Subject: palletizing robot for our rental fleet

Hello,

We rent packing equipment to food and parcel plants for their busy months. They now ask for a palletizing collaborative robot arm, complete with stand, gripper and control. It takes cartons from a conveyor and stacks them on a pallet on either side. We would take 500 a year.

The arm must carry 20 kg at 1700 mm, gripper included; our heaviest carton is 14 kg. Cartons start at 400 x 300 x 200 mm. Pallets are 1100 x 1100 mm and 150 mm high, and a full stack ends 1.6 m above the floor. The gap between the pallets may be 750 mm at most. We need six cartons a minute.

Some customers fit their own tools, so the tool face follows ISO 9409-1-50-4-M6, with air, 24 V and a few signals beside it. Sites have single-phase 230 V at 16 A, air at 6 bar, and concrete floors that we may drill. The arm itself runs on 48 V. The halls are dusty and get splashed: IP54. The station may weigh 300 kg, which is what our tail lifts take.

People walk up to change one pallet while the other is being filled, so ISO 10218-1 and ISO/TS 15066 apply. If the power fails, arm and carton must stay up.

Our units get rough handling. Lines that hang across a wrist are the first thing torn off, and one fitter must be able to change a joint on site in half a day.

The works cost should stay under 24,000 euros. You are a machining and assembly shop; I know that your machines can't bore deep inside a long tube, and that tooling has to pay back within two years.

Regards

## Design

**Reaching both pallets**

The far bottom corner sets the arm. I put the pallets 324 mm either side of the column's axis, with their rear edge 740 mm behind it. The last carton's centre is then 1274 mm out and 540 mm back, 1384 mm away. A lifting column would shorten the vertical travel, but the 1700 mm rating stays, so it adds an axis and saves no torque.

I choose six axes with an 825 mm upper arm, a 746 mm forearm and 129 mm from the fourth axis to the sixth: 1700 mm together. Forearm and upper arm lie in planes 185 mm apart. With radii of 85 and 60 mm the bare tubes pass with 40 mm to spare, so the arm folds tightly for cartons beside the column. An in-line arm would be slimmer at the shoulder but couldn't fold past itself.

The shoulder stands at 1250 + 230 = 1480 mm. With the tool pointing down, the cups end 249 mm below the wrist. With the flange over the far carton's centre the fourth axis is 1244 mm out and 881 mm below the shoulder, a distance of 1524 mm against 1571 mm of arm. A column 100 mm taller would need 1584 mm, or 1561 with the gripper, which sits 79 mm off the flange, turned outward: too little to spare.

**Holding 20 kg at full stretch**

The load gives 20 x 9.81 x 1.7 = 334 N m at the shoulder. My mass estimate for everything beyond it adds about 316, so J2 holds 650 N m. J3 holds about 270 by the same count. With the tool down and the gripper turned outward, J4 carries 20 x 9.81 x (0.129 + 0.079) = 41 N m plus some 5 of its own.

One drive size for all joints would be simplest to stock. But a large joint weighs about 17 kg and a small one 3; three large ones at the wrist would double the shoulder's load. So there are three sizes, and the three wrist joints are alike.

| | J1, J2 | J3 | J4 to J6 |
|---|---|---|---|
| Motor | 2 kW | 950 W | 260 W |
| Strain wave gear | 160:1 | 120:1 | 100:1 |
| Rated / peak, N m | 730 / 1147 | 281 / 459 | 64 / 107 |
| Brake through gear, N m | 1040 | 456 | 100 |

At 120°/s the large motor turns at 3200 rpm, where 2 kW is 6.0 N m; times 160 at about 76% efficiency that is the 730. Each brake holds its static load. With gear friction, at the same 76%, it slips only at about 1370, 600 and 130 N m, above the gear's peak, so weaker brakes or the gear's limit for single shocks must be settled before release. J1 carries no weight in torque. Arm and load have about 100 kg m² at full stretch, and the motor's own rotor adds some 70 through the square of the ratio, so 730 N m brings it to full speed in 2.09 x 170 / 730 = 0.5 s.

A crossed roller bearing takes the link's tilting moment, so each joint needs only one output bearing. Eight M10 screws clamp sensor, hub, inner race and gear cup of the large joint. At about 46 kN each, friction 0.15 and a radius of 27 mm they hold 1490 N m, above the peak. Pilots centre the stack; three dowels with 0.12 mm of play only clock it.

Contact has to be felt. Motor current would be cheaper, but gear friction hides a light push, so every joint has a strain-gauged steel torque sensor with two channels. Brake coils and gate drivers have separate 48 V rails. If either opens, the drives lose torque and the brakes close. A laser scanner watches each pallet side.

**Shells and tubes for 500 a year**

Die-casting tools for four kinds of housing, two arm tubes, a base and an elbow wouldn't pay back in two years, and milling hollow drums from solid wastes most of the metal. I use A356 sand castings, cored and then milled only at seats and seams. Walls are 5 or 6 mm in the drums.

The arm tubes are almost 600 mm long, which our machines can't bore. I core them and rough-hone only a 41 mm seat at each end. Short parts with the accurate diameters are bonded in with a 0.2 mm epoxy line and six pins a lap, in a jig that sets length and alignment. The upper arm's middle, Ø156 with a 5 mm wall, would see only 650,000 / 86,800 = 7.5 MPa even under the full shoulder moment. Trebled at a hole, that is still well under the 60 MPa or so that A356-T6 endures.

Links meet in spigots held by radial screws, 24 on the larger seams, under a rubber band or, at the upper arm's root, under a hose strap. One screw is 3° off the pitch, so a joint goes back one way only. Most drives slide in from the output side. The large gear is Ø155, too wide for the housing's Ø137 ring, so it enters from the cap's side with a separate gear case.

The caps are PC-ABS mouldings over foam gaskets; the wrist cap serves three joints, 1500 a year. Drive cases, end shields and board carriers are turned from 6061, which also takes heat from motor and electronics to the housing.

**A stand that must be bolted down**

At full reach sideways, 650 N m tips the station over its feet. With 16 kg more at the tool it weighs 2560 N, and the outer edge of the foot bells is about 0.21 m from the centre line: 540 N m. Ballast with a factor of 1.5 would bring it to some 470 kg, far past the tail lift. So each of the four levelling feet takes two M8 floor anchors.

The column is a 177.8 mm square tube with a 6.35 mm wall. Under 650 N m it tilts the tool by 0.25 mm; a 100 x 5 mm tube would give 1.9 mm. Frame and column are welded from sawn sections and laser-cut plate, which need no tooling but jigs.

**Keeping lines off the wrists**

Power and signals run from board to board through hollow shafts. As far as the elbow, four 1.5 mm² wires a pole share 48 A, 12 A each. Air comes in an 8 mm hose inside a conduit, strapped outside up to the forearm; from there a 4 mm tube runs inside the three wrist joints to the tool body. Beside the tool face are two M8 sockets with 24 V and signals. The hose's last loop hangs at the edge of the fourth joint's cap, which doesn't turn against the forearm; beyond that only the gripper's own two short lines are outside, and they turn with it.

The gripper has 18 cups of Ø36 mm, which cover 286 x 120 mm and so fit the smallest carton. At half a bar of vacuum they pull 18 x 1018 mm² x 0.05 N/mm² = 916 N on a 14 kg carton. For a power failure its ejector has a check valve and a supply valve that stands open without current.

**Assembly and service**

Each sensor is calibrated with its amplifier, then goes into its joint on the bench. The arm then grows outward from the base: joint in, screws, band, plugs. To change a joint the fitter takes off its cap and its neighbour's (at the last joint the tool flange), unplugs the links, clears the seams of bands or strap and draws the radial screws. At the wrist the air tube has to come out first.

**Against the brief**

- 20 kg at 1700 mm: met by calculation for a held load at J2, 650 of 730 N m. J3 isn't shown: 270 of 281 leaves 4%, which hangs on my mass estimate, so the parts beyond it are to be weighed and its heating at full reach is to be tested. The gripper must count within the 20 kg: 4 kg on top brings J3 to about 304, 8% over rated. A load tipped level must stay within 64 / 196 = 0.33 m of a wrist axis, less the wrist's own weight.
- 14 kg carton: met, 18 kg with the gripper.
- Far corner of both pallets: met as drawn, 1524 of 1571 mm; the left guide's new place must keep it within reach.
- 1.6 m stack: missed. The arm reaches it, but while the arm faces the conveyor the rim of the shoulder drum sticks out up to 366 mm, 42 mm over the left pallet's edge, from 1.39 m up. Moving the pallets out evenly to the full gap clears it by only 9 mm and leaves only about 30 mm of reach at the far corner, even with the gripper turned outward. So the pallet guides must move out to 395 mm on the left, 29 mm clear of the drum, and 355 mm on the right. The left one must also move forward to win reach back, and its scanner with it, or the stack would block its view; how far forward has to be worked out with the conveyor.
- 750 mm gap: the stand meets it, at 649 mm as drawn and 750 mm with the guides moved; the air hose misses it. Its shoulder loop, long enough for full turns of J1 and J2, hangs about 550 mm from the centre line at 1 m height, where a stack on the right will push it. It needs a better guide and a shorter loop, with J1 and J2 held to the travel that stacking needs.
- Six cartons a minute: to be tested. I count 4.0 s for two half-turns, 3.2 s for four vertical moves and 0.5 s for gripping, 7.7 s of the 10 allowed. That is at full speed, 3.6 m/s at full reach; near people the arm must go slower, so the rate during a pallet change has to be worked out.
- Tool face, 24 V, signals and air: met. The thin wrist tube costs pressure, so the ejector must work at about 4.5 bar; to be tested.
- 48 V arm and 230 V at 16 A: met in steady work, 48 V x 48 A = 2.3 kW. The supply's peak of 100 A for 2 s is 4.8 kW, at 90% efficiency 23 A from the mains. That is 1.45 times the rating of a 16 A breaker, which carries it for far longer than 2 s.
- 300 kg: met, estimated at 245 kg.
- IP54: missed at the cabinet, whose C20 mains inlet isn't splash-proof and must give way to a sealed one. The rest is to be tested.
- ISO 10218-1 and ISO/TS 15066: missed. Travel, speed and contact force are limited by software only, and both encoders of a joint report through one drive board. A safety controller must watch all three over two separate channels and open the two 48 V rails when a limit is passed; this adds cost, and how the second channel gets past the drive board has to be worked out. Contact force is also to be tested, as the large sensors are stiff and their signal is small. The 40 mm between the folding tubes can trap a hand, for which ISO 13854 asks 100 mm, so the safety controller must also limit the fold; how far cartons beside the column allow that has to be worked out.
- Power failure: the brakes meet the static load; how long the vacuum holds is to be tested. As cardboard leaks, the ejector's supply valve is the normally open kind, which goes on sucking without power while the site's air lasts.
- No line across the wrist: met.
- Joint change in half a day: to be tested. At the shoulder one fitter needs a hoist, as over 30 kg of arm hangs beyond it.
- 24,000 euros: not costed. Sand castings, three drive sizes, one wrist joint used three times and plain welded steel serve it. Before release it has to be priced, and the two-year payback of cap moulds and casting patterns with it.

**Full stacks and safe limits come first**

The model that follows doesn't have the new places of the pallet guides and the left scanner, the shorter air loop, the sealed mains inlet and the safety controller yet. These hold up its release.

design.py (build123d, millimetres) builds the pieces and their assembly, and ends with product, the parts list, where each made piece names the folder of its shop programs. Its other words: bodies: what moves as one, the first standing still; joins: how the copies of a body hold; joints: a tree, each at 0 in the pose drawn; couples: gears, screws, belts and cables; order: each copy with the way it comes from, and how far; show: about six seconds of the product at work; stands: false if it is held, hung or bolted down; mounted: what a wall, door or bench holds; yearly: how many are made in a year; spec: the ratings, loads, sizes and flows of such a product; drives: what moves each axis; tools: tool points with their payload; unit: two parts of one bought reducer or screw; harnesses: wires and cables with their ends, holds and runs, cut to length. Part 1 of 5:

FILE: design.py
"""Six-axis palletizing cobot, 20 kg at 1700 mm, on its column, with a vacuum area gripper."""

import math
from dataclasses import dataclass
from functools import cache
from typing import NamedTuple

from build123d import *


# ---------------------------------------------------------------- links and pose
MOUNT_HEIGHT = 1250
SHOULDER_HEIGHT = 230
UPPER_ARM_LENGTH = 825
FOREARM_LENGTH = 746
FOREARM_OFFSET = 47
FLANGE_DISTANCE = 137
SWING, LEAN, DIP, GRIPPER_TURN = -77, 19, 28.5, -108

# ---------------------------------------------------------------- fits and fasteners
SLIP, PRESS, SHRINK, BOND = 0.04, 0.02, 0.04, 0.08  # on diameter
CLOSE = 0.02  # pilots that centre the gear, and seats of outer bearing rings
SEAM_SLIP = 0.06  # large spigot in its socket
DOWEL_OVERSIZE, DOWEL_SLIP = 0.01, 0.03  # m6 pin; the holes that it slides in
DOWEL_PLAY = 0.12  # where a pilot centres the piece and three pins only clock it
BAND_STRETCH = 0.025
ARM_BOND = 0.4  # epoxy line in a honed seat, on diameter
LEAD_IN = 0.4
SEAM_GAP = 1
PITCH = {3: 0.5, 4: 0.7, 5: 0.8, 6: 1, 8: 1.25, 10: 1.5, 12: 1.75, 16: 2}
CLEARANCE = {3: 3.4, 4: 4.5, 5: 5.5, 6: 6.6, 8: 9, 10: 11, 12: 13.5}
CAP_HEAD = {3: (5.5, 2.5), 4: (7, 3), 5: (8.5, 4), 6: (10, 5), 8: (13, 6), 10: (16, 8), 12: (18, 10)}  # ISO 4762: head, key
WASHERS = {10: (10.5, 20, 2), 12: (13, 24, 2.5)}  # ISO 7089: bore, outside, thickness
NUTS = {16: (24, 14.8)}  # ISO 4032: flats, height
FLAT_HEAD_KEY = {3: 2, 5: 3}  # ISO 10642
FLAT_HEAD = 2.24  # ISO 10642: head over thread
HEAD_SINK = 0.2


class Screw(NamedTuple):
    d: int
    length: int
    count: int
    circle: float = 0


class Ring(NamedTuple):
    bore: float
    d: float
    width: float


class Seam(NamedTuple):
    """A spigot in a socket, held by radial screws under a rubber band."""
    spigot_d: float
    step_d: float
    band_d: float
    lap: float
    screw: Screw
    edge: float  # from the socket's rim to the screws


LARGE_SEAM = Seam(156, 166, 174, 16, Screw(5, 12, 24), 9.2)
MEDIUM_SEAM = Seam(134, 142, 148, 11, Screw(3, 10, 24), 6.5)
SMALL_SEAM = Seam(88, 95, 101, 9, Screw(3, 8, 12), 4.5)
ARM_ROOT_SEAM = Seam(156, 169, 0, 16, Screw(5, 16, 24), 9.2)  # under the lowest strap
ARM_TOP_SEAM = Seam(132, 142, 148, 16, Screw(5, 16, 24), 9.2)
ODD_SCREW = 3  # degrees by which one screw of each seam is off the pitch, so that the seam closes one way only
SLIDE_RING_T = 0.8

# ---------------------------------------------------------------- drives
SENSOR_BOSS = 4
SENSOR_ROOT_R = 2  # at the foot of that boss, where the spokes carry the tilting moment of the link
PILOT = 2
LIP = 1.5
AIR = 1  # between parts that turn past each other
OUTER_NIP = 0.2  # the output bearing's outer ring stands this proud of its seat, more than the tolerance of its width
INNER_NIP = 0.02  # the hub's end is ground to its own bearing's measured width, so that the race clamp nips the inner ring and lies flat on the hub
TAIL_FLOAT, TAIL_LIP, TAIL_OVERRUN = 0.7, 0.8, 0.5  # the wire tube slides in its tail bearing: room at its shoulder, the carrier's lip, its length beyond
ENCODER_SHIM = 0.5  # chosen from 0.1 to 1 to set the output ring's reading gap
HEAD_RELIEF = 0.6  # in the drive case, beside the spline screws
SPRING_GAP, SPRING_WAVES, SPRING_PRESS = 1.5, 6, 0.3  # wave spring behind the rear motor bearing
BUSH_OVERSIZE, GROMMET_OVERSIZE = 0.08, 0.4
BRAKE_FLANGE_T, BRAKE_FLANGE_PLAY = 3, 0.4  # its play in the board carrier's rim
DOWEL_ANGLES, DOWEL_Z = (45, 135, 270), 0  # three dowels clock sensor, hub, race clamp and cup, one way only
ENCODER_H, ENCODER_RING_T, ENCODER_GAP, ENCODER_PLATE_T = 4.5, 2, 0.5, 1.5
ENCODER_SCREW, ENCODER_TURN = Screw(3, 10, 4), 20
CARRIER_T, CARRIER_RIM, CARRIER_WINDOW_ANGLE = 5, (1.5, 3), 30  # plate; wall and depth of the rim that centres it; first of three windows
BOARD_WASHER, BOARD_SPACER, BOARD_T, POST_STUD = Ring(3.2, 6, 3), 5, 1.6, 9  # under the drive boards; under the tool board
GAP_PAD_T = 3.5
# The large gear is wider than the housing's ring boss, so its drive goes in from the cap's side, with a gear case in front of the spline
GEAR_CASE_D, GEAR_CASE_NOSE_D, GEAR_CASE_Z = 156, 137, 20
SPLINE_PILOT_D, MOTOR_FLANGE_T, MOUNTING_SCREW = 124, 10, Screw(5, 20, 16, 147)
BACK_FACE = (GEAR_CASE_D + AIR, 6)  # diameter and height of the cut behind the ring boss
GAUGE_SIZE, GAUGE_INSET = (3, 4, 0.3), 2  # its middle lies this far along the flat of a spoke
CLIP_W, CLIP_WALL, CLIP_SQUEEZE = 4, 1, 0.5  # the squeeze on the bundle, on diameter
GROMMET_SPIGOT, GROMMET_GRIP, GROMMET_WEB = 6, 4, 0.7  # its lengths in the wire tube and on the wires; between wires and air tube
AIR_TUBE_D, AIR_WRAP = 4, 298  # through the three hollow wrist joints, and so many degrees round each drive
ARM_AMPLIFIER, WRIST_AMPLIFIER = Ring(72, 104, 1.0), Ring(34, 72, 1.0)  # the hub screws pass through their bores
AMPLIFIER_CIRCLES, AMPLIFIER_WASHER, AMPLIFIER_LUG_W = (42, 63), Ring(3.2, 7, 2.5), 7.4


@dataclass(frozen=True)
class Drive:
    """One size of joint drive. z runs from the turning seam toward the cap."""
    tag: str
    seam: Seam
    sensor_hub_d: float
    sensor_rim_d: float
    sensor_recess: float
    spoke_w: float
    slit_w: float
    window_r: float
    amplifier: Ring
    amplifier_circle: float
    hub_screw: Screw
    dowel: Screw
    output_seal: Ring
    roller: Ring
    roller_z: float
    flange_d: float
    case_d: float
    case_rear_d: float
    case_screw: Screw
    race_clamp_t: float
    gear_size: int
    ratio: int
    gear_length: float
    cup_boss: Ring
    spline: Ring
    spline_screw: Screw
    cam_bore: float
    tube_bore: float
    tube_d: float
    tube_seal: Ring
    tail: Ring
    tail_name: str
    bundle_d: float
    shaft_seal: Ring
    ball: Ring
    ball_name: str
    spring_t: float
    spring_free: float
    stator: Ring
    winding: float
    rotor_bore: float
    lead_notch: float
    brake_d: float
    brake_t: float
    brake_screw: Screw
    motor_ring_d: float
    output_ring_d: float
    carrier_screw: Screw
    window_w: float
    board: Ring
    post_circle: float
    watts: int
    brake_torque: float
    rated: int
    peak: int
    air: bool = False

    split = property(lambda s: s.spline.d > s.case_d)
    sensor_z = property(lambda s: -SEAM_GAP - s.seam.lap)
    sensor_floor = property(lambda s: s.sensor_z + s.sensor_recess)
    roller_end = property(lambda s: s.roller_z + s.roller.width)
    hub_end = property(lambda s: s.roller_end - PILOT - INNER_NIP)
    flange_z = property(lambda s: s.roller_z + OUTER_NIP)
    flange_end = property(lambda s: s.roller_end + 3)
    gear_z = property(lambda s: s.roller_end + s.race_clamp_t)
    gear_end = property(lambda s: s.gear_z + s.gear_length)
    spline_z = property(lambda s: s.gear_end - s.spline.width)
    floor_z = property(lambda s: s.gear_end + PILOT * s.split)
    ball_z = property(lambda s: s.floor_z + s.shaft_seal.width + LIP)
    floor_end = property(lambda s: s.ball_z + s.ball.width)
    stack_z = property(lambda s: s.floor_end + AIR + s.winding)
    stack_end = property(lambda s: s.stack_z + s.stator.width)
    shield_z = property(lambda s: s.stack_end + s.winding + AIR)
    rear_ball_z = property(lambda s: s.shield_z - SPRING_GAP)
    case_end = property(lambda s: s.shield_z + PILOT)
    brake_z = property(lambda s: s.shield_z + s.ball.width + LIP)
    brake_end = property(lambda s: s.brake_z + s.brake_t)
    shaft_end = property(lambda s: s.brake_end + ENCODER_GAP + ENCODER_RING_T)
    output_ring_z = property(lambda s: s.brake_end + ENCODER_H + ENCODER_GAP)
    shim_z = property(lambda s: s.output_ring_z - ENCODER_SHIM)
    tail_z = property(lambda s: s.output_ring_z + ENCODER_RING_T + TAIL_FLOAT)
    carrier_z = property(lambda s: s.brake_z + BRAKE_FLANGE_T)
    carrier_top = property(lambda s: s.output_ring_z + CARRIER_T)
    carrier_d = property(lambda s: s.case_rear_d + 2 * CARRIER_RIM[0])
    board_z = property(lambda s: s.carrier_top + BOARD_WASHER.width)
    board_top = property(lambda s: s.board_z + BOARD_T)
    case_screw_z = property(lambda s: AIR + s.case_screw.d + HEAD_SINK)
    hub_screw_z = property(lambda s: s.sensor_floor + s.hub_screw.d + HEAD_SINK)
    ball_seat_d = property(lambda s: s.ball.d + CLOSE)
    brake_seat_d = property(lambda s: s.ball.bore - 2)
    encoder_seat_d = property(lambda s: s.ball.bore - 4)
    brake_pilot_d = property(lambda s: s.ball.d)
    ring_seat_d = property(lambda s: s.tube_d - 2)
    shim = property(lambda s: Ring(s.ring_seat_d + 0.1, s.tube_d + 2, ENCODER_SHIM))
    head_circle = property(lambda s: s.motor_ring_d + 8)
    bundle_y = property(lambda s: -s.air * (AIR_TUBE_D + GROMMET_WEB) / 2)
    air_y = property(lambda s: (s.bundle_d + GROMMET_WEB) / 2)


ARM_BOARD, WRIST_BOARD = Ring(24, 116, BOARD_T), Ring(15, 78, BOARD_T)
# Three sizes of drive, with catalogue sizes for gear, bearings, seals, motor and brake. The cups have their catalogue bosses,
# drawn in one with a tapped clamp ring; the smallest is ordered with its bore opened from 16
LARGE = Drive("L", LARGE_SEAM, sensor_hub_d=78, sensor_rim_d=132, sensor_recess=3, spoke_w=40, slit_w=7, window_r=6, amplifier=ARM_AMPLIFIER, amplifier_circle=AMPLIFIER_CIRCLES[1],
              hub_screw=Screw(10, 45, 8, 54), dowel=Screw(6, 40, 3, 62), output_seal=Ring(102, 116, 6), roller=Ring(90, 130, 16), roller_z=9,
              flange_d=162, case_d=GEAR_CASE_NOSE_D, case_rear_d=126, case_screw=Screw(5, 25, 16, MOUNTING_SCREW.circle), race_clamp_t=5,
              gear_size=45, ratio=160, gear_length=57, cup_boss=Ring(36, 72, 12), spline=Ring(116, 155, 19), spline_screw=Screw(8, 45, 16, 140), cam_bore=43,
              tube_bore=21, tube_d=30, tube_seal=Ring(30, 37, 4), tail=Ring(25, 32, 4), tail_name="6705", bundle_d=7.5,
              shaft_seal=Ring(45, 55, 4), ball=Ring(45, 58, 7), ball_name="6809", spring_t=0.5, spring_free=2.6,
              stator=Ring(74, 115, 45), winding=7, rotor_bore=51, lead_notch=18, brake_d=112, brake_t=16, brake_screw=Screw(3, 16, 3, 120.5),
              motor_ring_d=64, output_ring_d=49, carrier_screw=Screw(3, 35, 3, 120.5), window_w=30, board=ARM_BOARD, post_circle=84,
              watts=2000, brake_torque=6.5, rated=730, peak=1147)
MEDIUM = Drive("M", MEDIUM_SEAM, sensor_hub_d=72, sensor_rim_d=116, sensor_recess=2, spoke_w=18, slit_w=6, window_r=5, amplifier=ARM_AMPLIFIER, amplifier_circle=AMPLIFIER_CIRCLES[1],
               hub_screw=Screw(8, 40, 8, 40), dowel=Screw(4, 35, 3, 44), output_seal=Ring(92, 106, 5), roller=Ring(80, 120, 16), roller_z=8,
               flange_d=140, case_d=117, case_rear_d=113, case_screw=Screw(5, 30, 16, 129), race_clamp_t=4,
               gear_size=32, ratio=120, gear_length=38, cup_boss=Ring(26, 52, 11), spline=Ring(83, 110, 14), spline_screw=Screw(6, 25, 16, 100), cam_bore=38,
               tube_bore=17, tube_d=25, tube_seal=Ring(25, 32, 4), tail=Ring(20, 27, 4), tail_name="6704", bundle_d=5.3,
               shaft_seal=Ring(40, 50, 4), ball=Ring(40, 52, 7), ball_name="6808", spring_t=0.45, spring_free=2.4,
               stator=Ring(60, 94, 28), winding=6, rotor_bore=44, lead_notch=15, brake_d=94, brake_t=13, brake_screw=Screw(4, 16, 3, 104),
               motor_ring_d=59, output_ring_d=49, carrier_screw=Screw(4, 35, 3, 104), window_w=30, board=ARM_BOARD, post_circle=84,
               watts=950, brake_torque=3.8, rated=281, peak=459)
SMALL = Drive("S", SMALL_SEAM, sensor_hub_d=49, sensor_rim_d=76, sensor_recess=2.5, spoke_w=10, slit_w=4, window_r=3.5, amplifier=WRIST_AMPLIFIER, amplifier_circle=AMPLIFIER_CIRCLES[0],
              hub_screw=Screw(4, 25, 8, 26), dowel=Screw(3, 22, 3, 26), output_seal=Ring(65, 73, 3), roller=Ring(60, 76, 8), roller_z=6,
              flange_d=93, case_d=76, case_rear_d=74, case_screw=Screw(3, 20, 12, 85), race_clamp_t=3,
              gear_size=20, ratio=100, gear_length=28, cup_boss=Ring(19, 32, 6), spline=Ring(52, 70, 7.5), spline_screw=Screw(3, 12, 16, 62), cam_bore=28,
              tube_bore=12, tube_d=18, tube_seal=Ring(18, 24, 3), tail=Ring(15, 21, 4), tail_name="6702", bundle_d=5.3,
              shaft_seal=Ring(30, 38, 3), ball=Ring(30, 42, 7), ball_name="6806", spring_t=0.35, spring_free=2.2,
              stator=Ring(43, 60, 18), winding=4, rotor_bore=33, lead_notch=10, brake_d=60, brake_t=11, brake_screw=Screw(3, 16, 3, 67),
              motor_ring_d=42, output_ring_d=34, carrier_screw=Screw(3, 30, 3, 67), window_w=20, board=WRIST_BOARD, post_circle=52,
              watts=260, brake_torque=1, rated=64, peak=107, air=True)
DRIVES = (LARGE, MEDIUM, SMALL)
GAP_PADS = {ARM_BOARD: (-28.5, 19, 44), WRIST_BOARD: (-22.5, 15, 29)}  # under the power stage: x, width, length
# Sockets on the boards (x, y, turn). J1: link through the branch, J2: link through the shaft, J3: motor, J4: brake, J5: encoder, J6: torque amplifier,
# J7: fused link to the wrist, J8: light strip. On the arm's boards a link is two XT60 and a plug for its signals: J1, J9, J11 and J2, J10, J12
ARM_PLUGS = {"J1": (45, -8.5, 90), "J2": (-8.5, 46, 0), "J3": (-45, 0, -90), "J4": (-8, -50, 0), "J5": (7, -50, 0), "J6": (43, -24, 90), "J7": (5, 35, 180), "J8": (-27, 42, 0),
             "J9": (45, 8.5, -90), "J10": (8.5, 46, 180), "J11": (43, 24, 90), "J12": (24, 43, 0)}
WRIST_PLUGS = {"J1": (31, 0, 90), "J2": (0, 31, 0), "J3": (-33, 0, -90), "J4": (-7, -32, 0), "J5": (5, -32, 0), "J6": (27, -16, 90)}
ARM_AMPLIFIER_PLUGS = {"J1": (-44, 0, 90), "J2": (34, -29, 50), "J3": (-29, -34, -40), "J4": (-34, 29, 230), "J5": (29, 34, 140)}  # drive board, four gauge bridges
WRIST_AMPLIFIER_PLUGS = {"J1": (-29.5, 0, 90), "J2": (27, -16, 60), "J3": (-16, -27, -30), "J4": (-27, 16, 240), "J5": (16, 27, 150)}
TOOL_PLUGS = {"J1": (-20, 8, 90), "J2": (12, 0, 90), "J3": (0, -14, 0), "J4": (-4, 21, 0), "J5": (-2, -21, 0)}  # link, two sockets, torque amplifier, ejector
MOTOR_PEG_D, MOTOR_PEG_PITCH, MOTOR_PEG_OFFSET = 3, 21.74, 2.33  # Mega-Fit 76829
# Nets of the plugs, from pin 1 on
ARM_POWER, ARM_SIGNALS = ["GND", "+48V"], ["BRAKE48", "CANH", "CANL", "GATE48"]
WRIST_LINK = ["+48V", "GND"] * 6 + ["CANH", "CANL", "BRAKE48", "GATE48"]
FUSED_LINK = ["FUSED48" if net == "+48V" else net for net in WRIST_LINK]
ARM_MOTOR, WRIST_MOTOR = list("UVWUVW"), list("UUVVWW")
BRAKE_LEAD, ENCODER_LEAD, SENSOR_LEAD = ["BRAKE48", "BRAKE"], ["+5V", "GND", "SCK", "MISO", "CS1", "CS2"], ["+5V", "GND", "RS485A", "RS485B"]
LIGHT_NETS = ["+5V", "LIGHT", "GND"]
EJECTOR_NETS = ["+24VB", "OUT4", "GND", "IN4", "OUT5"]  # supply, stop sucking, return, carton held, blow off: channels that it shares with the second tool socket
BASE_PINS = ["+48V", "+48V", "GND", "GND", "PE", "BRAKE48", "GATE48", "CANH", "CANL", *SENSOR_LEAD]  # five power contacts and eight for signals
PENDANT_PINS = ["+24V", "GND", "PULSE1", "PULSE2", "STOP1", "STOP2", "ENABLE1", "ENABLE2", "DATA+", "DATA-"]  # two channels for each switch


def bridge_nets(k):
    """The bridges on opposite spokes lie in parallel, which cancels tilting moments and side forces."""
    return ["+3V3", f"BRIDGE{k % 2 + 1}P", f"BRIDGE{k % 2 + 1}N", "GND"]


def tool_nets(k):
    return [f"IN{3 * k + 1}", f"OUT{3 * k + 1}", f"OUT{3 * k + 2}", f"OUT{3 * k + 3}", f"+24V{'AB'[k]}", f"IN{3 * k + 3}", f"IN{3 * k + 2}", "GND"]


# ---------------------------------------------------------------- housings and caps
FOAM_T, FOAM_GAP, GATE_ROOM = 3, 2, 1.2  # closed-cell gasket under each cap; it stands back from the cap's gate mark
CAP_FLOOR, CAP_WELL_D = 2, 6.4  # screw wells
CAP_RIB_ANGLES, CAP_RIB_T, CAP_RIB_W, CAP_RIB_DRAFT, CAP_TAB = (50, 125, 235, 310), 1.3, 4.5, 0.6, 5  # ribs that locate a cap in its housing
RIB_SEAT_D, RIB_SEAT_BITE, RIB_SEAT_DEPTH = 19.05, 1, 9  # milled into the cored wall
PANEL_DEPTH, PANEL_FULLNESS, PANEL_T = 1.5, 2.7, 0.5
# A cap's crown, from rim to face: share of the height that is left, share of the radius, fullness (2 is round)
PANEL_CROWN = ((1, 1, 2), (0.8, 0.992, 2.01), (0.6, 0.98, 2.03), (0.42, 0.96, 2.08), (0.26, 0.935, 2.14), (0.13, 0.9, 2.22), (0.04, 0.85, 2.31), (0, 0.78, 2.4))
PLAIN_CROWN = ((1, 1, 2), (0.93, 0.9965, 2), (0.8, 0.99, 2), (0.6, 0.98, 2), (0.4, 0.968, 2), (0.22, 0.955, 2), (0.1, 0.935, 2), (0.03, 0.9, 2), (0, 0.84, 2))
LIGHT_CROWN = ((1, 1, 2), (0.75, 0.988, 2), (0.5, 0.975, 2), (0.25, 0.96, 2), (0, 0.94, 2))
STATUS_RING = Ring(138, 160, 14)
LIGHT_STRIP, LIGHT_ROOM = Ring(137.8, 141, 8), (152, 10)  # the room in the ring: diameter, height
CAP_CORNER_R, CAP_ROOT_R = 1.2, 0.7  # inside corners of the step under the ring; roots of ribs and bosses
LIGHT_LEAD_R, LIGHT_LEAD_ANGLE, LIGHT_LEAD_HOLE = 73, 150, 5


@dataclass(frozen=True)
class Housing:
    """A drum along z with a branch along x, cut on a slant for its cap."""
    drive: Drive
    d: float
    wall: float
    branch_z: float
    branch_d: float
    branch_length: float
    branch_seam: Seam
    blend: float
    cut_z: float
    slant: float
    top: float
    crown: tuple
    panel_w: float
    cap_wall: float
    post_length: int

    branch_end = property(lambda h: Plane((h.branch_length, 0, h.branch_z), (0, 0, -1), (1, 0, 0)))
    cut = property(lambda h: Plane(Pos(0, 0, h.cut_z) * Rot(0, -h.slant, 0)))
    cap_rim = property(lambda h: h.cut.offset(FOAM_GAP))
    bore = property(lambda h: h.d - 2 * h.wall)
    boss_end = property(lambda h: h.drive.flange_end + 2 * h.drive.case_screw.d + 6)
    post_top = property(lambda h: h.drive.board_top + h.post_length)


BASE_HOUSING = Housing(LARGE, 172, 6, 96, 170, 104, LARGE_SEAM, 10, 187, 21, 248 - STATUS_RING.width, LIGHT_CROWN, 0, 2.5, 40)
SHOULDER_HOUSING = Housing(LARGE, 172, 6, 128, 170, 117, ARM_ROOT_SEAM, 13, 190, 25, 256, PANEL_CROWN, 108, 2.5, 40)
ELBOW_HOUSING = Housing(MEDIUM, 148, 6, 84, 146, 117, ARM_TOP_SEAM, 10, 150, 23, 200, PANEL_CROWN, 98, 2.5, 35)
WRIST_HOUSING = Housing(SMALL, 100, 5, 59, 98, 70, SMALL_SEAM, 9, 98, 27, 141, PLAIN_CROWN, 0, 2, 18)
SOCKET_SHOULDER = 2

# ---------------------------------------------------------------- base, arms and elbow
BASE_FLANGE_D, BASE_FLANGE_T = 254, 12
BASE_EDGE = 1  # chamfer cast on the flange
BASE_SKIRT_D, BASE_WAIST = 222, (186, 60)  # diameter, height
BASE_BORE, BASE_POCKET = 164, (206, 52)  # at the foot; diameter and height of the pockets
BASE_SCALLOP_R, BASE_SCALLOP_FLARE = 17, 5.5
BASE_SCREW = Screw(10, 25, 6, 220)
BASE_DOWEL, BASE_DOWEL_ANGLES = Screw(6, 16, 2, 238), (30, 150)
BASE_HEIGHT = SHOULDER_HEIGHT - BASE_HOUSING.branch_z
BASE_SOCKET_R, BASE_SOCKET_ANGLE, BASE_SOCKET_Z, BASE_SOCKET_FACE_D = 87, 40, 66, 48  # at the back
BASE_RECEPTACLE, BASE_RECEPTACLE_PITCH = (25, 12, 41, 40, 34), 1.5  # M40 round socket: thread, its length, flats, nose, its length


class Arm(NamedTuple):
    """A tapered tube; its bores at both ends take bonded spigots."""
    length: float
    root_d: float
    middle_d: float
    tip_d: float
    wall: float
    root_bore: float
    tip_swell: float

    tip_bore = property(lambda arm: arm.tip_d - 2 * arm.wall)

    def radius(arm, z):
        """On a parabola through the three diameters."""
        t = z / arm.length
        return (arm.root_d * (1 - t) * (1 - 2 * t) + 4 * arm.middle_d * t * (1 - t) + arm.tip_d * t * (2 * t - 1)) / 2


ARM_LAP, ARM_SEAT = 40, 41  # lengths of a spigot and of its seat
ARM_SWELL, ARM_SWELL_Z = 2, 52  # the wall thickens toward each seat, so that it freezes toward the feeders
HONING = 0.4  # stock a side; neither mill nor lathe can bore so long a tube, so its seats are cored close and rough-honed
ARM_PIN, ARM_PIN_Z = Screw(6, 10, 6), 16  # flush pins clock and secure each bonded lap
END_RING_WALL, END_RING_SLEEVE = 12, 5
ELBOW_D, ELBOW_REACH, ELBOW_WALL = 146, 76, 8
ELBOW_DROP = BASE_HOUSING.branch_length + SHOULDER_HOUSING.branch_z - ELBOW_HOUSING.branch_z - FOREARM_OFFSET
TRIM_W = 5
UPPER_ARM = Arm(UPPER_ARM_LENGTH - SHOULDER_HOUSING.branch_length - ELBOW_HOUSING.branch_length, 170, 156, 146, 5, 159, 0.5)
FOREARM = Arm(FOREARM_LENGTH - ELBOW_REACH - TRIM_W - WRIST_HOUSING.branch_length, 120, 102, 98, 4.5, 108, ARM_SWELL)
ELBOW_END = Plane((ELBOW_REACH, 0, -ELBOW_DROP), (0, 0, 1), (1, 0, 0))
FOREARM_AIR_Z, FOREARM_AIR_TURN = FOREARM.length - 60, 115  # the air goes in on the forearm's far side

# ---------------------------------------------------------------- air fittings
G_EIGHTH, G_QUARTER = (9.73, 0.907), (13.16, 1.337)  # ISO 228: diameter, pitch
AIR_HOSE_D, FITTING_FLATS, AIR_SPOT_FACE = 8, 14, (18, 1.5)
BULKHEAD_THREAD, BULKHEAD_LENGTH, BULKHEAD_HEAD, BULKHEAD_COLLET = (12, 1), 12, 8, 2
AIR_ELBOW_STUD, AIR_ELBOW_H, AIR_ELBOW_REACH = 6, 13, 20

# ---------------------------------------------------------------- tool end; z = 0 at the last seam
TOOL_D, TOOL_NECK_D, TOOL_BORE = 98, 92, 76
TOOL_FACE = WRIST_HOUSING.branch_z - FLANGE_DISTANCE
TOOL_LIGHT_Z, TOOL_FLANGE_T, TOOL_SPIGOT = -47, 8, 7
TOOL_NECK_END = TOOL_FACE + TOOL_FLANGE_T
TOOL_SCREW = Screw(4, 12, 8, 84)
FLANGE_DOWEL = Screw(4, 10, 1, TOOL_SCREW.circle)  # clocks the flange's pin hole to the last axis
TOOL_SOCKET_Z, TOOL_SOCKET_R, TOOL_SOCKET_ANGLES = -32, 47, (-8, -82)
TOOL_AIR_ANGLE, EJECTOR_SOCKET_ANGLE = 128, 160  # at the back
TOOL_BOARD_D, TOOL_BOARD_SCREW = 72, Screw(3, 5, 4, 60)
TOOL_BOARD_Z = TOOL_NECK_END + TOOL_SPIGOT + BOARD_SPACER
ISO_SCREW, ISO_RECESS_D, ISO_RECESS_DEPTH, ISO_PIN_D, ISO_PIN_LENGTH = Screw(6, 16, 4, 50), 31.5, 6, 6, 12  # ISO 9409-1-50-4-M6

# ---------------------------------------------------------------- gripper; z = 0 at the tool face
ADAPTER_LENGTH, ADAPTER_W, ADAPTER_T, ADAPTER_PILOT = 150, 116, 15, 3
ADAPTER_SCREW, ADAPTER_PITCH = Screw(6, 16, 4), (126, 70)
ADAPTER_PIN = Pos(35, 40)  # the gripper goes on one way only
PROFILE_LENGTH, PROFILE_W, PROFILE_H, PROFILE_SHIFT = 316, 124, 51, -79
PROFILE_WALL, PROFILE_LAND, PROFILE_R, PROFILE_GROOVE = 7, 13, 4, (4, 2.5)
PROFILE_ROOF, PROFILE_DUCT_W = 14, 50  # the screws from above end blind in the roof
GASKET_T, GASKET_GAP = 1, 0.8
END_PLATE_T, END_PLATE_RIM, END_SCREW, END_PITCH = 10, 1, Screw(4, 16, 4), (109, 36)
GAUGE_PORT, GAUGE_PLUG = Pos(20, -13), Screw(5, 4, 2)  # M5 port for a vacuum gauge, plugged
CUP_D, CUP_H, CUP_PITCH, CUP_ROWS = 36, 46, (50, 42), (6, 3)
CUP_THREAD, CUP_THREAD_PITCH = G_EIGHTH
EJECTOR_SIZE, EJECTOR_X = (120, 76, 22), -90
EJECTOR_SCREW, EJECTOR_PITCH, EJECTOR_PORT_D = Screw(4, 25, 4), (70, 62), 16
EJECTOR_AIR_X, EJECTOR_GLAND = -50, (-48, -29)
EJECTOR_NIPPLE, LINE_LEAN, LINE_RISE = 6, 15, 25  # both lines lean toward the flange, and leave the tool body rising
THROTTLE_X, THROTTLE_Z, THROTTLE_SCREW = 8, 16, Screw(3, 6, 1)  # sets the ejector's blow-off

# ---------------------------------------------------------------- stand
DECK_W, DECK_LENGTH, DECK_T, DECK_TOP, DECK_Y = 460, 1100, 12.7, 200, 120
DECK_SCREW, DECK_SCREW_PITCH, DECK_SCREW_Y = Screw(10, 12, 2), 314, -190  # they close the tapped holes for lifting eyes
RAIL_W, RAIL_H, RAIL_WALL, RAIL_R = 50.8, 101.6, 4.76, 8
RAIL_X, RAIL_LENGTH = 195, 1080
CROSS_Y = (-390, -155, 155, 630)
PAD_W, PAD_LENGTH, PAD_T = 40, 80, 15.88
PLATE_EDGE = 0.5  # the cut edges of deck and pallet guides are broken
FRONT_FOOT_X, REAR_FOOT_Y = 150, 610  # under the front cross member and under the rails
RAIL_Z = DECK_TOP - DECK_T - RAIL_H / 2
PAD_Z = DECK_TOP - DECK_T - RAIL_H - PAD_T
FOOT_D, FOOT_RIM, FOOT_NECK_D, FOOT_H, FOOT_THREAD = 80, 8, 34, 40, 16
FOOT_TRAVEL, FOOT_HOLE_D, FOOT_HEXAGON_H = 25, 18, 10  # the stem runs on into the frame
FOOT_ANCHOR, ANCHOR_HEAD, ANCHOR_WELL_D = Screw(8, 25, 2, 58), (17, 13, 8), 20  # its head: flange, flats, height
PLUG_T, PLUG_DEPTH, PLUG_RIB = 4, 18, 0.04
PLUG_SCREW = Screw(8, 16, 4)
COLUMN_W, COLUMN_WALL, COLUMN_R = 177.8, 6.35, 19
COLUMN_FOOT_W, COLUMN_FOOT_T, COLUMN_TOP_T = 280, 15.88, 12.7
COLUMN_SCREW, COLUMN_SCREW_PITCH = Screw(12, 30, 8), (236, 120)
COLUMN_Z = DECK_TOP + COLUMN_FOOT_T
COLUMN_LENGTH = MOUNT_HEIGHT - COLUMN_TOP_T - COLUMN_Z
COLUMN_VENT_D = 60
GUSSET_W, GUSSET_H, GUSSET_T, GUSSET_TIP = 44, 90, 7.94, 10
CABINET_SIZE, CABINET_Y = (380, 200, 520), 400
CABINET_SCREW, CABINET_PITCH, CABINET_LUG_T = Screw(8, 16, 4), (280, 230), 4
SWITCH_OUTLET, SCANNER_OUTLET, ARM_OUTLET = (-115, 100), (165, 70), (-155, 155)  # four sockets low on its front
PENDANT_OUTLET, CELL_STOP_OUTLET = (-150, 90), (150, 90)  # on its back: the pendant's socket, and one for the stop buttons round the cell
PENDANT_SIZE, PENDANT_X, PENDANT_Z, PENDANT_STOP, PENDANT_GLAND_X = (290, 200, 45), 20, 415, (-112, 68), -120  # it stands in a tray on the cabinet's back
ENABLING_SWITCH, PENDANT_TRAY = (8, 70, 20), (180, 40, 2)  # the tray's width, lip and sheet
OUTLET_NOSE = 12
SCANNER_W, SCANNER_H, SCANNER_HOOD, SCANNER_Y, SCANNER_Z = 86, 46, (78, 34), -355, 104
SCANNER_DISPLAY = (34, 14)
SHELF_W, SCANNER_SCREW, SCANNER_PITCH = 104, Screw(5, 16, 4), (56, 56)
GUIDE_Y, GUIDE_W, GUIDE_T, GUIDE_ARMS_Y = (-295, 740), 30, 12.7, (-240, 190)  # pallet guide, in line with the edge of the scanner's shelf
GUIDE_STOP, GUIDE_WEB_Y = (100, 40), (540, 650)  # its end stop, and where the web behind this is welded to the rail
DOCK_SIZE, DOCK_T, DOCK_X, DOCK_Z = (100, 145), 3.04, 34, 88  # docking plate for a mobile robot
DOCK_SCREW, DOCK_PITCH, DOCK_SCREW_Z = Screw(6, 8, 2), 60, 140
EARTH_SCREW, EARTH_X, EARTH_Z = Screw(10, 12, 1), -120, 125

# ---------------------------------------------------------------- air service unit: filter, regulator and shut-off valve in a row
REGULATOR_Y, REGULATOR_Z, REGULATOR_OUT = -40, 572, 38
MODULE_W, MODULE_H, MODULE_R, MODULE_PITCH = 53, 56, 16, 59
BOWL_D, BOWL_LENGTH, BOWL_WINDOW, DRAIN = 48, 105, (62, 9), (12, 6)
BONNET, KNOB_D, KNOB_H, KNOB_FLUTES = (46, 38, 10), 36, 26, 12  # the bonnet: foot, top, height
DIAL_D, DIAL_H = 42, 14
VALVE_W, VALVE_H, VALVE_HANDLE, SILENCER = 46, 50, (34, 12, 8), (16, 44)
OUTLET_FITTINGS = ((22, 12, 15, 10), (24, 14, 26, 32), (19, 12, 15, 20))  # nipple, quick coupling and hose union: flats and length of the hexagon, then of the round body
PRESSURE_SWITCH = (22, 18)
BOWL_THREAD, KNOB_THREAD, SERVICE_STUD = (40, 1.5), (8, 1), 8  # bowl, knob, gauge, switch, valve and coupling are each screwed in so deep
REGULATOR_SCREW, REGULATOR_PITCH, BRACKET_W, BRACKET_T = Screw(5, 10, 2), 76, 16, 3

# ---------------------------------------------------------------- straps and conduit
STRAP_W, STRAP_T, LINER_W, LINER_T, STRAP_BOSS = 10, 0.8, 22, 3, 12
CONDUIT_D, HOLDER_REACH, HOLDER_STUD = 31, 25, Screw(6, 6, 1)
STRAP_DIAMETERS = (170, 147, 114, 98)
# Holders on the column: side, height, off its middle, turn
AIR_HOLDERS = ((-90, 305, 30, 70), (90, 580, 35, 205))
CABLE_HOLDERS = ((-90, 350, 30, 70), (0, 325, 55, 112), (0, 680, 55, 180), (0, 940, 55, 180))
CABINET_HOLDER = (-70, 105, 104)  # on its left side: off the middle, height, turn


# ================================================================ shared features
class Holes(NamedTuple):
    """Like holes. Each place lies at a mouth, its z pointing out of the metal."""
    name: str
    places: list
    d: float
    depth: float
    pitch: float = 0
    through: bool = False
    counterbore: tuple = ()
    countersink: float = 0
    reamed: bool = False

    drill_d = property(lambda h: round(h.d - h.pitch + 0.01, 1))
    drill_depth = property(lambda h: h.depth + 2 * h.pitch)


def tapped(name, places, d, grip):
    return Holes(name, places, d, grip + 2 * PITCH[d], PITCH[d])


def tapped_through(name, places, d, depth, pitch=0):
    return Holes(name, places, d, depth, pitch or PITCH[d], through=True)


def clear(name, places, d, depth, sunk=False):
    return Holes(name, places, CLEARANCE[d], depth, through=True, counterbore=(CAP_HEAD[d][0] + 0.5, d + HEAD_SINK) if sunk else ())


def drill(*sets):
    """Cuts sets of holes in the part that is being built."""
    for holes in sets:
        with Locations(*holes.places):
            if holes.counterbore:
                CounterBoreHole(holes.d / 2, holes.counterbore[0] / 2, holes.counterbore[1], holes.depth)
            elif holes.countersink:
                with Locations((0, 0, HEAD_SINK)):
                    CounterSinkHole(holes.d / 2, holes.countersink / 2 + HEAD_SINK, holes.depth + HEAD_SINK, 90)
            elif holes.pitch and not holes.through:
                CounterBoreHole(holes.drill_d / 2, holes.d / 2, holes.depth, holes.drill_depth)
            else:
                Hole(holes.d / 2, holes.depth)


UP, DOWN = Rot(0, 0, 0), Rot(180, 0, 0)
ON_BASE = (Align.CENTER, Align.CENTER, Align.MIN)
HANGING = (Align.CENTER, Align.CENTER, Align.MAX)


def circle_of(screw, z, facing=UP, start=None):
    first = 180 / screw.count if start is None else start
    return [Rot(0, 0, first + 360 * k / screw.count) * Pos(screw.circle / 2, 0, z) * facing for k in range(screw.count)]


def grid_of(pitch, z, facing=UP, x=0, y=0, rows=(2, 2)):
    return [Pos(x + pitch[0] * (i - (rows[0] - 1) / 2), y + pitch[1] * (k - (rows[1] - 1) / 2), z) * facing for i in range(rows[0]) for k in range(rows[1])]


def radial(r, angle, z):
    return Rot(0, 0, angle) * Pos(r, 0, z) * Rot(0, 90, 0)


def at_angles(circle, angles, z, facing=UP):
    return [Rot(0, 0, angle) * Pos(circle / 2, 0, z) * facing for angle in angles]


def round_seam(seam, r, frame=UP):
    return [frame * radial(r, 360 * (k + 0.5) / seam.screw.count + (0 if k else ODD_SCREW), -SEAM_GAP - seam.edge) for k in range(seam.screw.count)]


def seam_sink(seam):
    return seam.screw.d / 20


def socket_holes(seam, frame=UP):
    d = seam.screw.d
    return Holes("seam screws", round_seam(seam, seam.step_d / 2, frame), CLEARANCE[d], (seam.step_d - seam.spigot_d) / 2 + 1, through=True, countersink=FLAT_HEAD * d + 2 * seam_sink(seam))


def spigot_holes(seam, wall):
    return tapped_through("seam screws", round_seam(seam, seam.spigot_d / 2), seam.screw.d, wall + 0.5)


def section(*corners, lead_in=LEAD_IN):
    """Half section of a turned piece from its corners (diameter, z), with a lead-in on every outside corner that has room for one."""
    points = [Vector(d / 2, z) for d, z in corners]
    if sum(a.cross(b).Z for a, b in zip(points, points[1:] + points[:1])) < 0:
        points.reverse()
    sides = [(p, p - a, b - p) for a, p, b in zip(points[-1:] + points, points, points[1:] + points[:1])]
    outside = [p for p, come, go in sides if p.X and come.normalized().cross(go.normalized()).Z > 0.9 and min(come.length, go.length) > 2.2 * lead_in]
    with BuildSketch(Plane.XZ) as half:
        Polygon(*points, align=None)
        if lead_in and outside:
            chamfer([v for v in half.vertices() if any((Vector(v) - p).length < 1e-6 for p in outside)], lead_in)
    return half.sketch


def ring_section(bore, d, z, width, lead_in=LEAD_IN):
    return section((bore, z), (d, z), (d, z + width), (bore, z + width), lead_in=lead_in)


def make_ring(bore, d, z, width, lead_in=LEAD_IN):
    with BuildPart() as ring:
        revolve(ring_section(bore, d, z, width, lead_in), Axis.Z)
    return ring.part


def socket_cut(seam):
    """What the cutter takes from a socket: its bore with a lead-in, and the step for the band."""
    rim, floor = -SEAM_GAP, -SEAM_GAP - seam.lap
    with BuildPart() as cut:
        revolve(section((0, floor), (seam.spigot_d, floor), (seam.spigot_d, rim - LEAD_IN), (seam.spigot_d + 2 * LEAD_IN, rim), (seam.step_d, rim),
                        (seam.step_d, floor), (seam.step_d + 20, floor), (seam.step_d + 20, 1), (0, 1), lead_in=0), Axis.Z)
    return cut.part


# ================================================================ housings and caps
def housing_skin(h, front=0, branch=0, rear=0):
    """Drum and branch, blended; each of the three ends may be longer."""
    with BuildPart() as skin:
        with Locations((0, 0, -front)):
            Cylinder(h.d / 2, 2 * h.top, rotation=(0, 0, 180), align=ON_BASE)
        with BuildSketch(h.branch_end.offset(branch)):
            Circle(h.branch_d / 2)
        extrude(amount=-h.branch_length - branch)
        fillet([e for e in skin.edges() if e.geom_type not in (GeomType.LINE, GeomType.CIRCLE)], h.blend)
        split(bisect_by=h.cut.offset(rear), keep=Keep.BOTTOM)
    return skin.part


def housing_room(h, past=1):
    """The cored room, with the ring boss that the drive is screwed to"""
    s, seam = h.drive, h.branch_seam
    r, waist, far = h.bore / 2, (s.case_d - 3) / 2, h.top + past
    if s.split:
        boss = [(waist, -past), (waist, GEAR_CASE_Z + 1.5), (r, GEAR_CASE_Z + 3)]
    else:
        boss = [(r, -past), (r, s.flange_end - 7), (waist, s.flange_end - 1), (waist, h.boss_end - 2), (r, h.boss_end + 3)]
    with BuildPart() as room:
        with BuildSketch(h.branch_end.offset(past)):
            Circle(min(seam.spigot_d / 2 - SOCKET_SHOULDER, r - 1))
        extrude(amount=-h.branch_length - past)
        Cylinder(h.d / 2, h.boss_end + 6, align=ON_BASE, mode=Mode.SUBTRACT)
        with BuildSketch(Plane.XZ) as drum:
            Polygon((0, -past), *boss, (r, far), (0, far), align=None)
            fillet([v for v in drum.vertices() if 0 < v.Y < h.branch_z], 3)
        revolve(axis=Axis.Z)
    return room.part


def mounting_places(z):
    return circle_of(MOUNTING_SCREW, z, DOWN, start=0)


def housing_holes(h):
    s = h.drive
    if s.split:
        drive = clear("drive screws", circle_of(s.case_screw, s.flange_z, DOWN) + mounting_places(s.flange_z), s.case_screw.d, GEAR_CASE_Z - s.flange_z)
    else:
        drive = tapped("drive screws", circle_of(s.case_screw, s.flange_end, DOWN), s.case_screw.d, s.case_screw_z + s.case_screw.length - s.flange_end)
    return drive, socket_holes(h.branch_seam, h.branch_end.location)


def drive_seat(h):
    s, (back_d, back_h) = h.drive, BACK_FACE
    if s.split:
        boss = [(s.flange_d, s.flange_z), (s.case_d, s.flange_z), (s.case_d, GEAR_CASE_Z), (back_d, GEAR_CASE_Z), (back_d, GEAR_CASE_Z + back_h), (0, GEAR_CASE_Z + back_h)]
    else:
        boss = [(s.flange_d, s.flange_end), (s.case_d + AIR, s.flange_end), (s.case_d + AIR, h.boss_end + 1), (0, h.boss_end + 1)]
    return section((0, 0), (s.flange_d + 2 * LEAD_IN, 0), (s.flange_d, LEAD_IN), *boss, lead_in=0)


def rib_places(h):
    """Where the cap's ribs bear, on the housing's slanted face; x points outward."""
    r, slope = h.bore / 2 + RIB_SEAT_BITE, math.tan(math.radians(h.slant))
    return [Rot(0, 0, angle) * Pos(r, 0, h.cut_z + slope * r * math.cos(math.radians(angle))) for angle in CAP_RIB_ANGLES]


def rib_seats(h):
    return [place * Pos(-RIB_SEAT_D / 2, 0, -RIB_SEAT_DEPTH) for place in rib_places(h)]


@cache
def make_housing(h):
    with BuildPart() as housing:
        add(housing_skin(h))
        add(housing_room(h), mode=Mode.SUBTRACT)
        revolve(drive_seat(h), Axis.Z, mode=Mode.SUBTRACT)
        with Locations(h.branch_end):
            add(socket_cut(h.branch_seam), mode=Mode.SUBTRACT)
        with Locations(*rib_seats(h)):
            Cylinder(RIB_SEAT_D / 2, 2 * RIB_SEAT_DEPTH, align=ON_BASE, mode=Mode.SUBTRACT)
        drill(*housing_holes(h))
    return housing.part


def rounded_square(r, fullness, z=0, slope=0):
    """A closed curve between a circle (fullness 2) and a square, on a plane that rises along x."""
    points = []
    for k in range(32):
        c, s = math.cos(k * math.pi / 16), math.sin(k * math.pi / 16)
        reach = r / (abs(c) ** fullness + abs(s) ** fullness) ** (1 / fullness)
        points.append(Vector(reach * c, reach * s, z + slope * reach * c))
    return Face(Wire([Edge.make_spline(points, periodic=True, parameters=list(range(33)))]))


def cap_body(h, wall=0):
    """A cap's outer body; with a wall, the room inside it."""
    slope, top = math.tan(math.radians(h.slant)), h.top - wall
    rim = h.cut_z + FOAM_GAP / math.cos(math.radians(h.slant)) - (1 if wall else 0)
    with BuildPart() as body:
        loft([rounded_square(share * h.d / 2 - wall, fullness, top - left * (top - rim), left * slope) for left, share, fullness in h.crown])
        if h.panel_w:
            r = h.panel_w / 2 + wall / 2
            loft([rounded_square(r - PANEL_DEPTH, PANEL_FULLNESS, top - PANEL_DEPTH), rounded_square(r + PANEL_DEPTH, PANEL_FULLNESS, top + PANEL_DEPTH)], mode=Mode.SUBTRACT)
        if h.crown is LIGHT_CROWN:
            r = STATUS_RING.bore / 2 - 0.1 - wall
            with Locations((0, 0, top)):
                Cone(r, r - 0.3, STATUS_RING.width, align=ON_BASE)
            root, shoulder = body.edges().filter_by(Plane.XY).filter_by_position(Axis.Z, top - 0.1, top + 0.1).sort_by(SortBy.LENGTH)
            fillet([shoulder, body.edges().sort_by(Axis.Z)[-1]] if wall else root, CAP_CORNER_R)
    return body.part


def cap_face(h):
    return h.top + (STATUS_RING.width if h.crown is LIGHT_CROWN else -PANEL_DEPTH if h.panel_w else 0)


def posts(s, z):
    return circle_of(Screw(3, 0, 4, s.post_circle), z)


def cap_bosses(h):
    """Four bosses that stand on the posts of the drive"""
    height, r = cap_face(h) - h.cap_wall / 2 - h.post_top, CAP_WELL_D / 2 + 1.5
    with BuildPart() as bosses:
        with Locations(*posts(h.drive, h.post_top)):
            Cone(r, r + height / 30, height, align=ON_BASE)
    return bosses.part


def cap_ribs(h):
    """Four ribs run on past the rim as tabs, so that a push on the cap goes into the housing"""
    places, draft = rib_places(h), math.tan(math.radians(CAP_RIB_DRAFT))

    def blade(place, out, height):
        with BuildPart() as rib:
            for z in (0, height):
                with BuildSketch(place * Pos((out - CAP_RIB_W) / 2, 0, z - CAP_TAB)):
                    Rectangle(out + CAP_RIB_W + 2 * draft * z, CAP_RIB_T + 2 * draft * z)
            loft()
        return rib.part

    with BuildPart() as ribs:
        add([blade(place, h.wall, h.top + CAP_TAB - place.position.Z) for place in places])
        add(cap_body(h, h.cap_wall / 2), mode=Mode.INTERSECT)
        split(bisect_by=h.cap_rim.offset(0.5), keep=Keep.TOP)
        add([blade(place, -0.15, 3 * CAP_TAB) for place in places])
    return ribs.part


LIGHT_LEAD = Rot(0, 0, LIGHT_LEAD_ANGLE) * Pos(LIGHT_LEAD_R, 0, 0)
LIGHT_STRIP_Z = BASE_HOUSING.top + CAP_CORNER_R

def cap_openings(h):
    """Screw wells, and on the first joint a hole for the light strip's lead"""
    height = cap_face(h) + 1 - h.post_top - CAP_FLOOR
    with BuildPart() as openings:
        with Locations(*posts(h.drive, h.post_top)):
            Cylinder(CLEARANCE[3] / 2, CAP_FLOOR, align=ON_BASE)
        with Locations(*posts(h.drive, h.post_top + CAP_FLOOR)):
            Cone(CAP_WELL_D / 2, CAP_WELL_D / 2 + height / 30, height, align=ON_BASE)
        if h.crown is LIGHT_CROWN:
            with Locations(Pos(0, 0, h.top - h.cap_wall) * LIGHT_LEAD):
                Cone(LIGHT_LEAD_HOLE / 2, LIGHT_LEAD_HOLE / 2 + 0.2, h.cap_wall + 1, align=ON_BASE)
    return openings.part


@cache
def cap_shell(h):
    with BuildPart() as cap:
        add(cap_body(h))
        add(cap_body(h, h.cap_wall), mode=Mode.SUBTRACT)
        for feature in (cap_bosses, cap_ribs):
            add(feature(h))
            fillet([e for e in cap.edges(Select.NEW) if h.cap_rim.to_local_coords(e @ 0.5).Z > 1], CAP_ROOT_R)
    return cap.part


@cache
def make_cap(h):
    with BuildPart() as cap:
        add(cap_shell(h))
        add(cap_openings(h), mode=Mode.SUBTRACT)
    return cap.part


@cache
def make_cap_gasket(h):
    stretch, outer, inner = 1 / math.cos(math.radians(h.slant)), h.d / 2 - 0.3, h.bore / 2 + RIB_SEAT_BITE + 0.6
    with BuildPart() as gasket:
        with BuildSketch():
            Ellipse(outer * stretch - GATE_ROOM, outer)
            Ellipse(inner * stretch, inner, mode=Mode.SUBTRACT)
        extrude(amount=FOAM_T)
    return gasket.part


@cache
def make_cap_panel(h):
    """A self-adhesive fascia in the cap's recess hides its screws."""
    with BuildPart() as panel:
        extrude(rounded_square(h.panel_w / 2 - PANEL_DEPTH - 0.3, PANEL_FULLNESS), PANEL_T, dir=(0, 0, 1))
    return panel.part


def status_ring_section():
    (bore, d, height), (room, roof) = STATUS_RING, LIGHT_ROOM
    return section((room, 0), (d, 0), (d, height - 7), (d - 2, height - 3), (d - 8, height), (bore, height), (bore, roof), (room, roof))


@cache
def make_status_ring():
    with BuildPart() as ring:
        revolve(status_ring_section(), Axis.Z)
    return ring.part


@cache
def make_light_strip():
    """Stuck round the cap's boss; its leads leave the joint of its ends downward."""
    bore, d, width = LIGHT_STRIP
    with BuildPart() as strip:
        revolve(ring_section(bore, d, 0, width, 0), Axis.Z)
        with Locations(LIGHT_LEAD * Pos(-0.8, 0, width / 2)):
            Box(4, 6, width / 2, align=ON_BASE)
    return strip.part


def band_size(seam):
    return Ring(round(seam.step_d * (1 - BAND_STRETCH)), seam.band_d, seam.lap + 0.6)


@cache
def make_band(seam):
    bore, d, width = band_size(seam)
    return make_ring(bore, d, -SEAM_GAP - seam.lap, width, 0)


@cache
def make_slide_ring(s):
    """The rubber band presses it on the housing's face, which seals the turning seam"""
    return make_ring(s.seam.spigot_d + 0.6, s.seam.band_d - 2, -SLIDE_RING_T, SLIDE_RING_T, 0)


# ================================================================ base, arms and elbow
BASE_NECK_Z = BASE_HEIGHT - SEAM_GAP - LARGE_SEAM.lap


def base_skin(stock=0):
    """The flared foot with a scallop at each bolt."""
    neck_r, flange_r, rim = BASE_HOUSING.d / 2, BASE_FLANGE_D / 2, BASE_HEIGHT - SEAM_GAP + stock
    with BuildPart() as skin:
        with BuildSketch(Plane.XZ):
            with BuildLine():
                flare = ThreePointArc((BASE_SKIRT_D / 2, BASE_FLANGE_T), (BASE_WAIST[0] / 2, BASE_WAIST[1]), (neck_r + 0.5, BASE_NECK_Z - 16))
                Polyline(flare @ 1, (neck_r, BASE_NECK_Z), (neck_r - 0.5, rim), (0, rim), (0, -stock), (flange_r + stock, -stock),
                         (flange_r + 0.8 * stock, BASE_FLANGE_T - BASE_EDGE - 0.8 * stock), (flange_r - BASE_EDGE, BASE_FLANGE_T), flare @ 0)
            make_face()
        revolve(axis=Axis.Z)
        with BuildPart(mode=Mode.PRIVATE) as scallop:
            Cone(BASE_SCALLOP_R, BASE_SCALLOP_R + BASE_SCALLOP_FLARE, 80, align=ON_BASE)
            fillet(scallop.edges().sort_by(Axis.Z)[0], 3)
        with Locations(*circle_of(BASE_SCREW, BASE_FLANGE_T, start=0)):
            add(scallop.part, mode=Mode.SUBTRACT)
    return skin.part


def base_room(past=1):
    """The cored room follows the flare between the bolts"""
    neck, rim = LARGE_SEAM.spigot_d - 2 * SOCKET_SHOULDER, BASE_HEIGHT + past
    with BuildPart() as room:
        revolve(section((0, -2 - past), (BASE_POCKET[0] - past / 8, -2 - past), (BASE_POCKET[0], -2), (BASE_POCKET[0] - 2, 4), (neck, BASE_POCKET[1]), (0, BASE_POCKET[1]), lead_in=0), Axis.Z)
        with Locations(*circle_of(BASE_SCREW, -2, start=0)):
            for facing in (UP, DOWN):
                Cone(BASE_SCALLOP_R + 8, BASE_SCALLOP_R + 10, 60, rotation=facing, align=ON_BASE, mode=Mode.SUBTRACT)
        revolve(section((0, -2 - past), (BASE_BORE - past / 8, -2 - past), (BASE_BORE, -2), (neck, BASE_NECK_Z), (neck - (rim - BASE_NECK_Z) / 8, rim), (0, rim), lead_in=0), Axis.Z)
    return room.part


BASE_SPOT_FACE = (22, 1.5)
BASE_SOCKET = radial(BASE_SOCKET_R, BASE_SOCKET_ANGLE, BASE_SOCKET_Z)


def base_holes():
    return (Holes("mounting bolts", circle_of(BASE_SCREW, BASE_FLANGE_T, start=0), CLEARANCE[BASE_SCREW.d], BASE_FLANGE_T, through=True, counterbore=BASE_SPOT_FACE),
            Holes("dowels", at_angles(BASE_DOWEL.circle, BASE_DOWEL_ANGLES, 0, DOWN), BASE_DOWEL.d + DOWEL_SLIP, BASE_DOWEL.length / 2 + 0.5, reamed=True),
            tapped_through("receptacle", [BASE_SOCKET], *BASE_RECEPTACLE[:2], BASE_RECEPTACLE_PITCH), socket_holes(LARGE_SEAM, Pos(0, 0, BASE_HEIGHT)))


@cache
def make_base():
    with BuildPart() as base:
        add(base_skin())
        add(base_room(), mode=Mode.SUBTRACT)
        with Locations((0, 0, BASE_HEIGHT)):
            add(socket_cut(LARGE_SEAM), mode=Mode.SUBTRACT)
        with Locations(BASE_SOCKET):
            Cylinder(BASE_SOCKET_FACE_D / 2, 20, align=ON_BASE, mode=Mode.SUBTRACT)
        drill(*base_holes())
    return base.part


def arm_skin(arm):
    with BuildPart() as skin:
        with BuildSketch(Plane.XZ):
            with BuildLine():
                flank = ThreePointArc(*[(arm.radius(z), z) for z in (ARM_LAP, arm.length / 2, arm.length - ARM_LAP)])
                Polyline(flank @ 1, (arm.tip_d / 2, arm.length), (0, arm.length), (0, 0), (arm.root_d / 2, 0), flank @ 0)
            make_face()
        revolve(axis=Axis.Z)
    return skin.part


def arm_room(arm, past=1):
    """The cored bore, parallel at each end"""
    root, middle, tip, end = arm.root_bore / 2 - HONING, arm.middle_d / 2 - arm.wall, arm.tip_bore / 2 - HONING, arm.length
    with BuildPart() as room:
        with BuildSketch(Plane.XZ):
            with BuildLine():
                flank = Spline((root - ARM_SWELL, ARM_SWELL_Z), (middle, end / 2), (tip - arm.tip_swell, end - ARM_SWELL_Z))
                Polyline(flank @ 1, (tip, end - ARM_SEAT - 1), (tip, end + past), (0, end + past), (0, -past), (root, -past), (root, ARM_SEAT + 1), flank @ 0)
            make_face()
        revolve(axis=Axis.Z)
    return room.part


def arm_ends(arm):
    """Each end's frame, with z into the tube, its outside diameter and its seat."""
    return (UP, arm.root_d, arm.root_bore), (Pos(0, 0, arm.length) * DOWN, arm.tip_d, arm.tip_bore)


def pin_holes(d, wall, frame=UP):
    return Holes("pins", [frame * radial(d / 2, 360 * (k + 0.25) / ARM_PIN.count, ARM_PIN_Z) * Rot(0, 0, 45) for k in range(ARM_PIN.count)], ARM_PIN.d + 0.1, wall + 1, through=True)


def arm_holes(arm):
    skins = [2 * arm.radius(z) for z in (ARM_PIN_Z, arm.length - ARM_PIN_Z)]
    return [pin_holes(d, (d - seat) / 2, frame) for (frame, _, seat), d in zip(arm_ends(arm), skins)]


def arm_pins(arm):
    return [place * Pos(0, 0, -ARM_PIN.length) for holes in arm_holes(arm) for place in holes.places]


def air_port(place, wall):
    """A spot-faced thread for a bulkhead fitting"""
    return Holes("air port", [place], BULKHEAD_THREAD[0], wall + 1, BULKHEAD_THREAD[1], through=True, counterbore=AIR_SPOT_FACE)


FOREARM_PORT = air_port(radial(FOREARM.tip_d / 2, 180, FOREARM_AIR_Z), FOREARM.wall + HONING + ARM_SWELL)


def arm_ports(arm):
    return [FOREARM_PORT] if arm is FOREARM else []


@cache
def make_arm(arm):
    with BuildPart() as tube:
        add(arm_skin(arm))
        add(arm_room(arm), mode=Mode.SUBTRACT)
        for frame, _, seat in arm_ends(arm):
            with Locations(frame):
                Cylinder(seat / 2, ARM_SEAT, align=ON_BASE, mode=Mode.SUBTRACT)
        drill(*arm_holes(arm), *arm_ports(arm))
    return tube.part


# Bonded and pinned end rings: seam, bore of the tube
ROOT_RING = (ARM_ROOT_SEAM, UPPER_ARM.root_bore)
TOP_RING = (ARM_TOP_SEAM, UPPER_ARM.tip_bore)
WRIST_RING = (SMALL_SEAM, FOREARM.tip_bore)


def end_ring_wall(seam):
    return min(END_RING_WALL, 2.5 * seam.screw.d)


def end_ring_section(seam, tube_bore):
    spigot, sleeve, bore, z = seam.spigot_d - SEAM_SLIP, tube_bore - ARM_BOND, seam.spigot_d - 2 * end_ring_wall(seam), -SEAM_GAP - seam.lap
    return section((bore, z), (spigot, z), (spigot, 0), (sleeve, 1), (sleeve, ARM_LAP), (sleeve - 2 * END_RING_SLEEVE, ARM_LAP), (sleeve - 2 * END_RING_SLEEVE, 12), (bore, 4))


def end_ring_holes(seam, tube_bore):
    return spigot_holes(seam, end_ring_wall(seam)), pin_holes(tube_bore - ARM_BOND, END_RING_SLEEVE)


@cache
def make_end_ring(seam, tube_bore):
    with BuildPart() as ring:
        revolve(end_ring_section(seam, tube_bore), Axis.Z)
        drill(*end_ring_holes(seam, tube_bore))
    return ring.part


ELBOW_Z = -SEAM_GAP - MEDIUM_SEAM.lap
ELBOW_SPIGOT_D = FOREARM.root_bore - ARM_BOND
ELBOW_SPIGOT = TRIM_W + ARM_LAP
ELBOW_BORES = (ELBOW_D - 2 * ELBOW_WALL, 100)
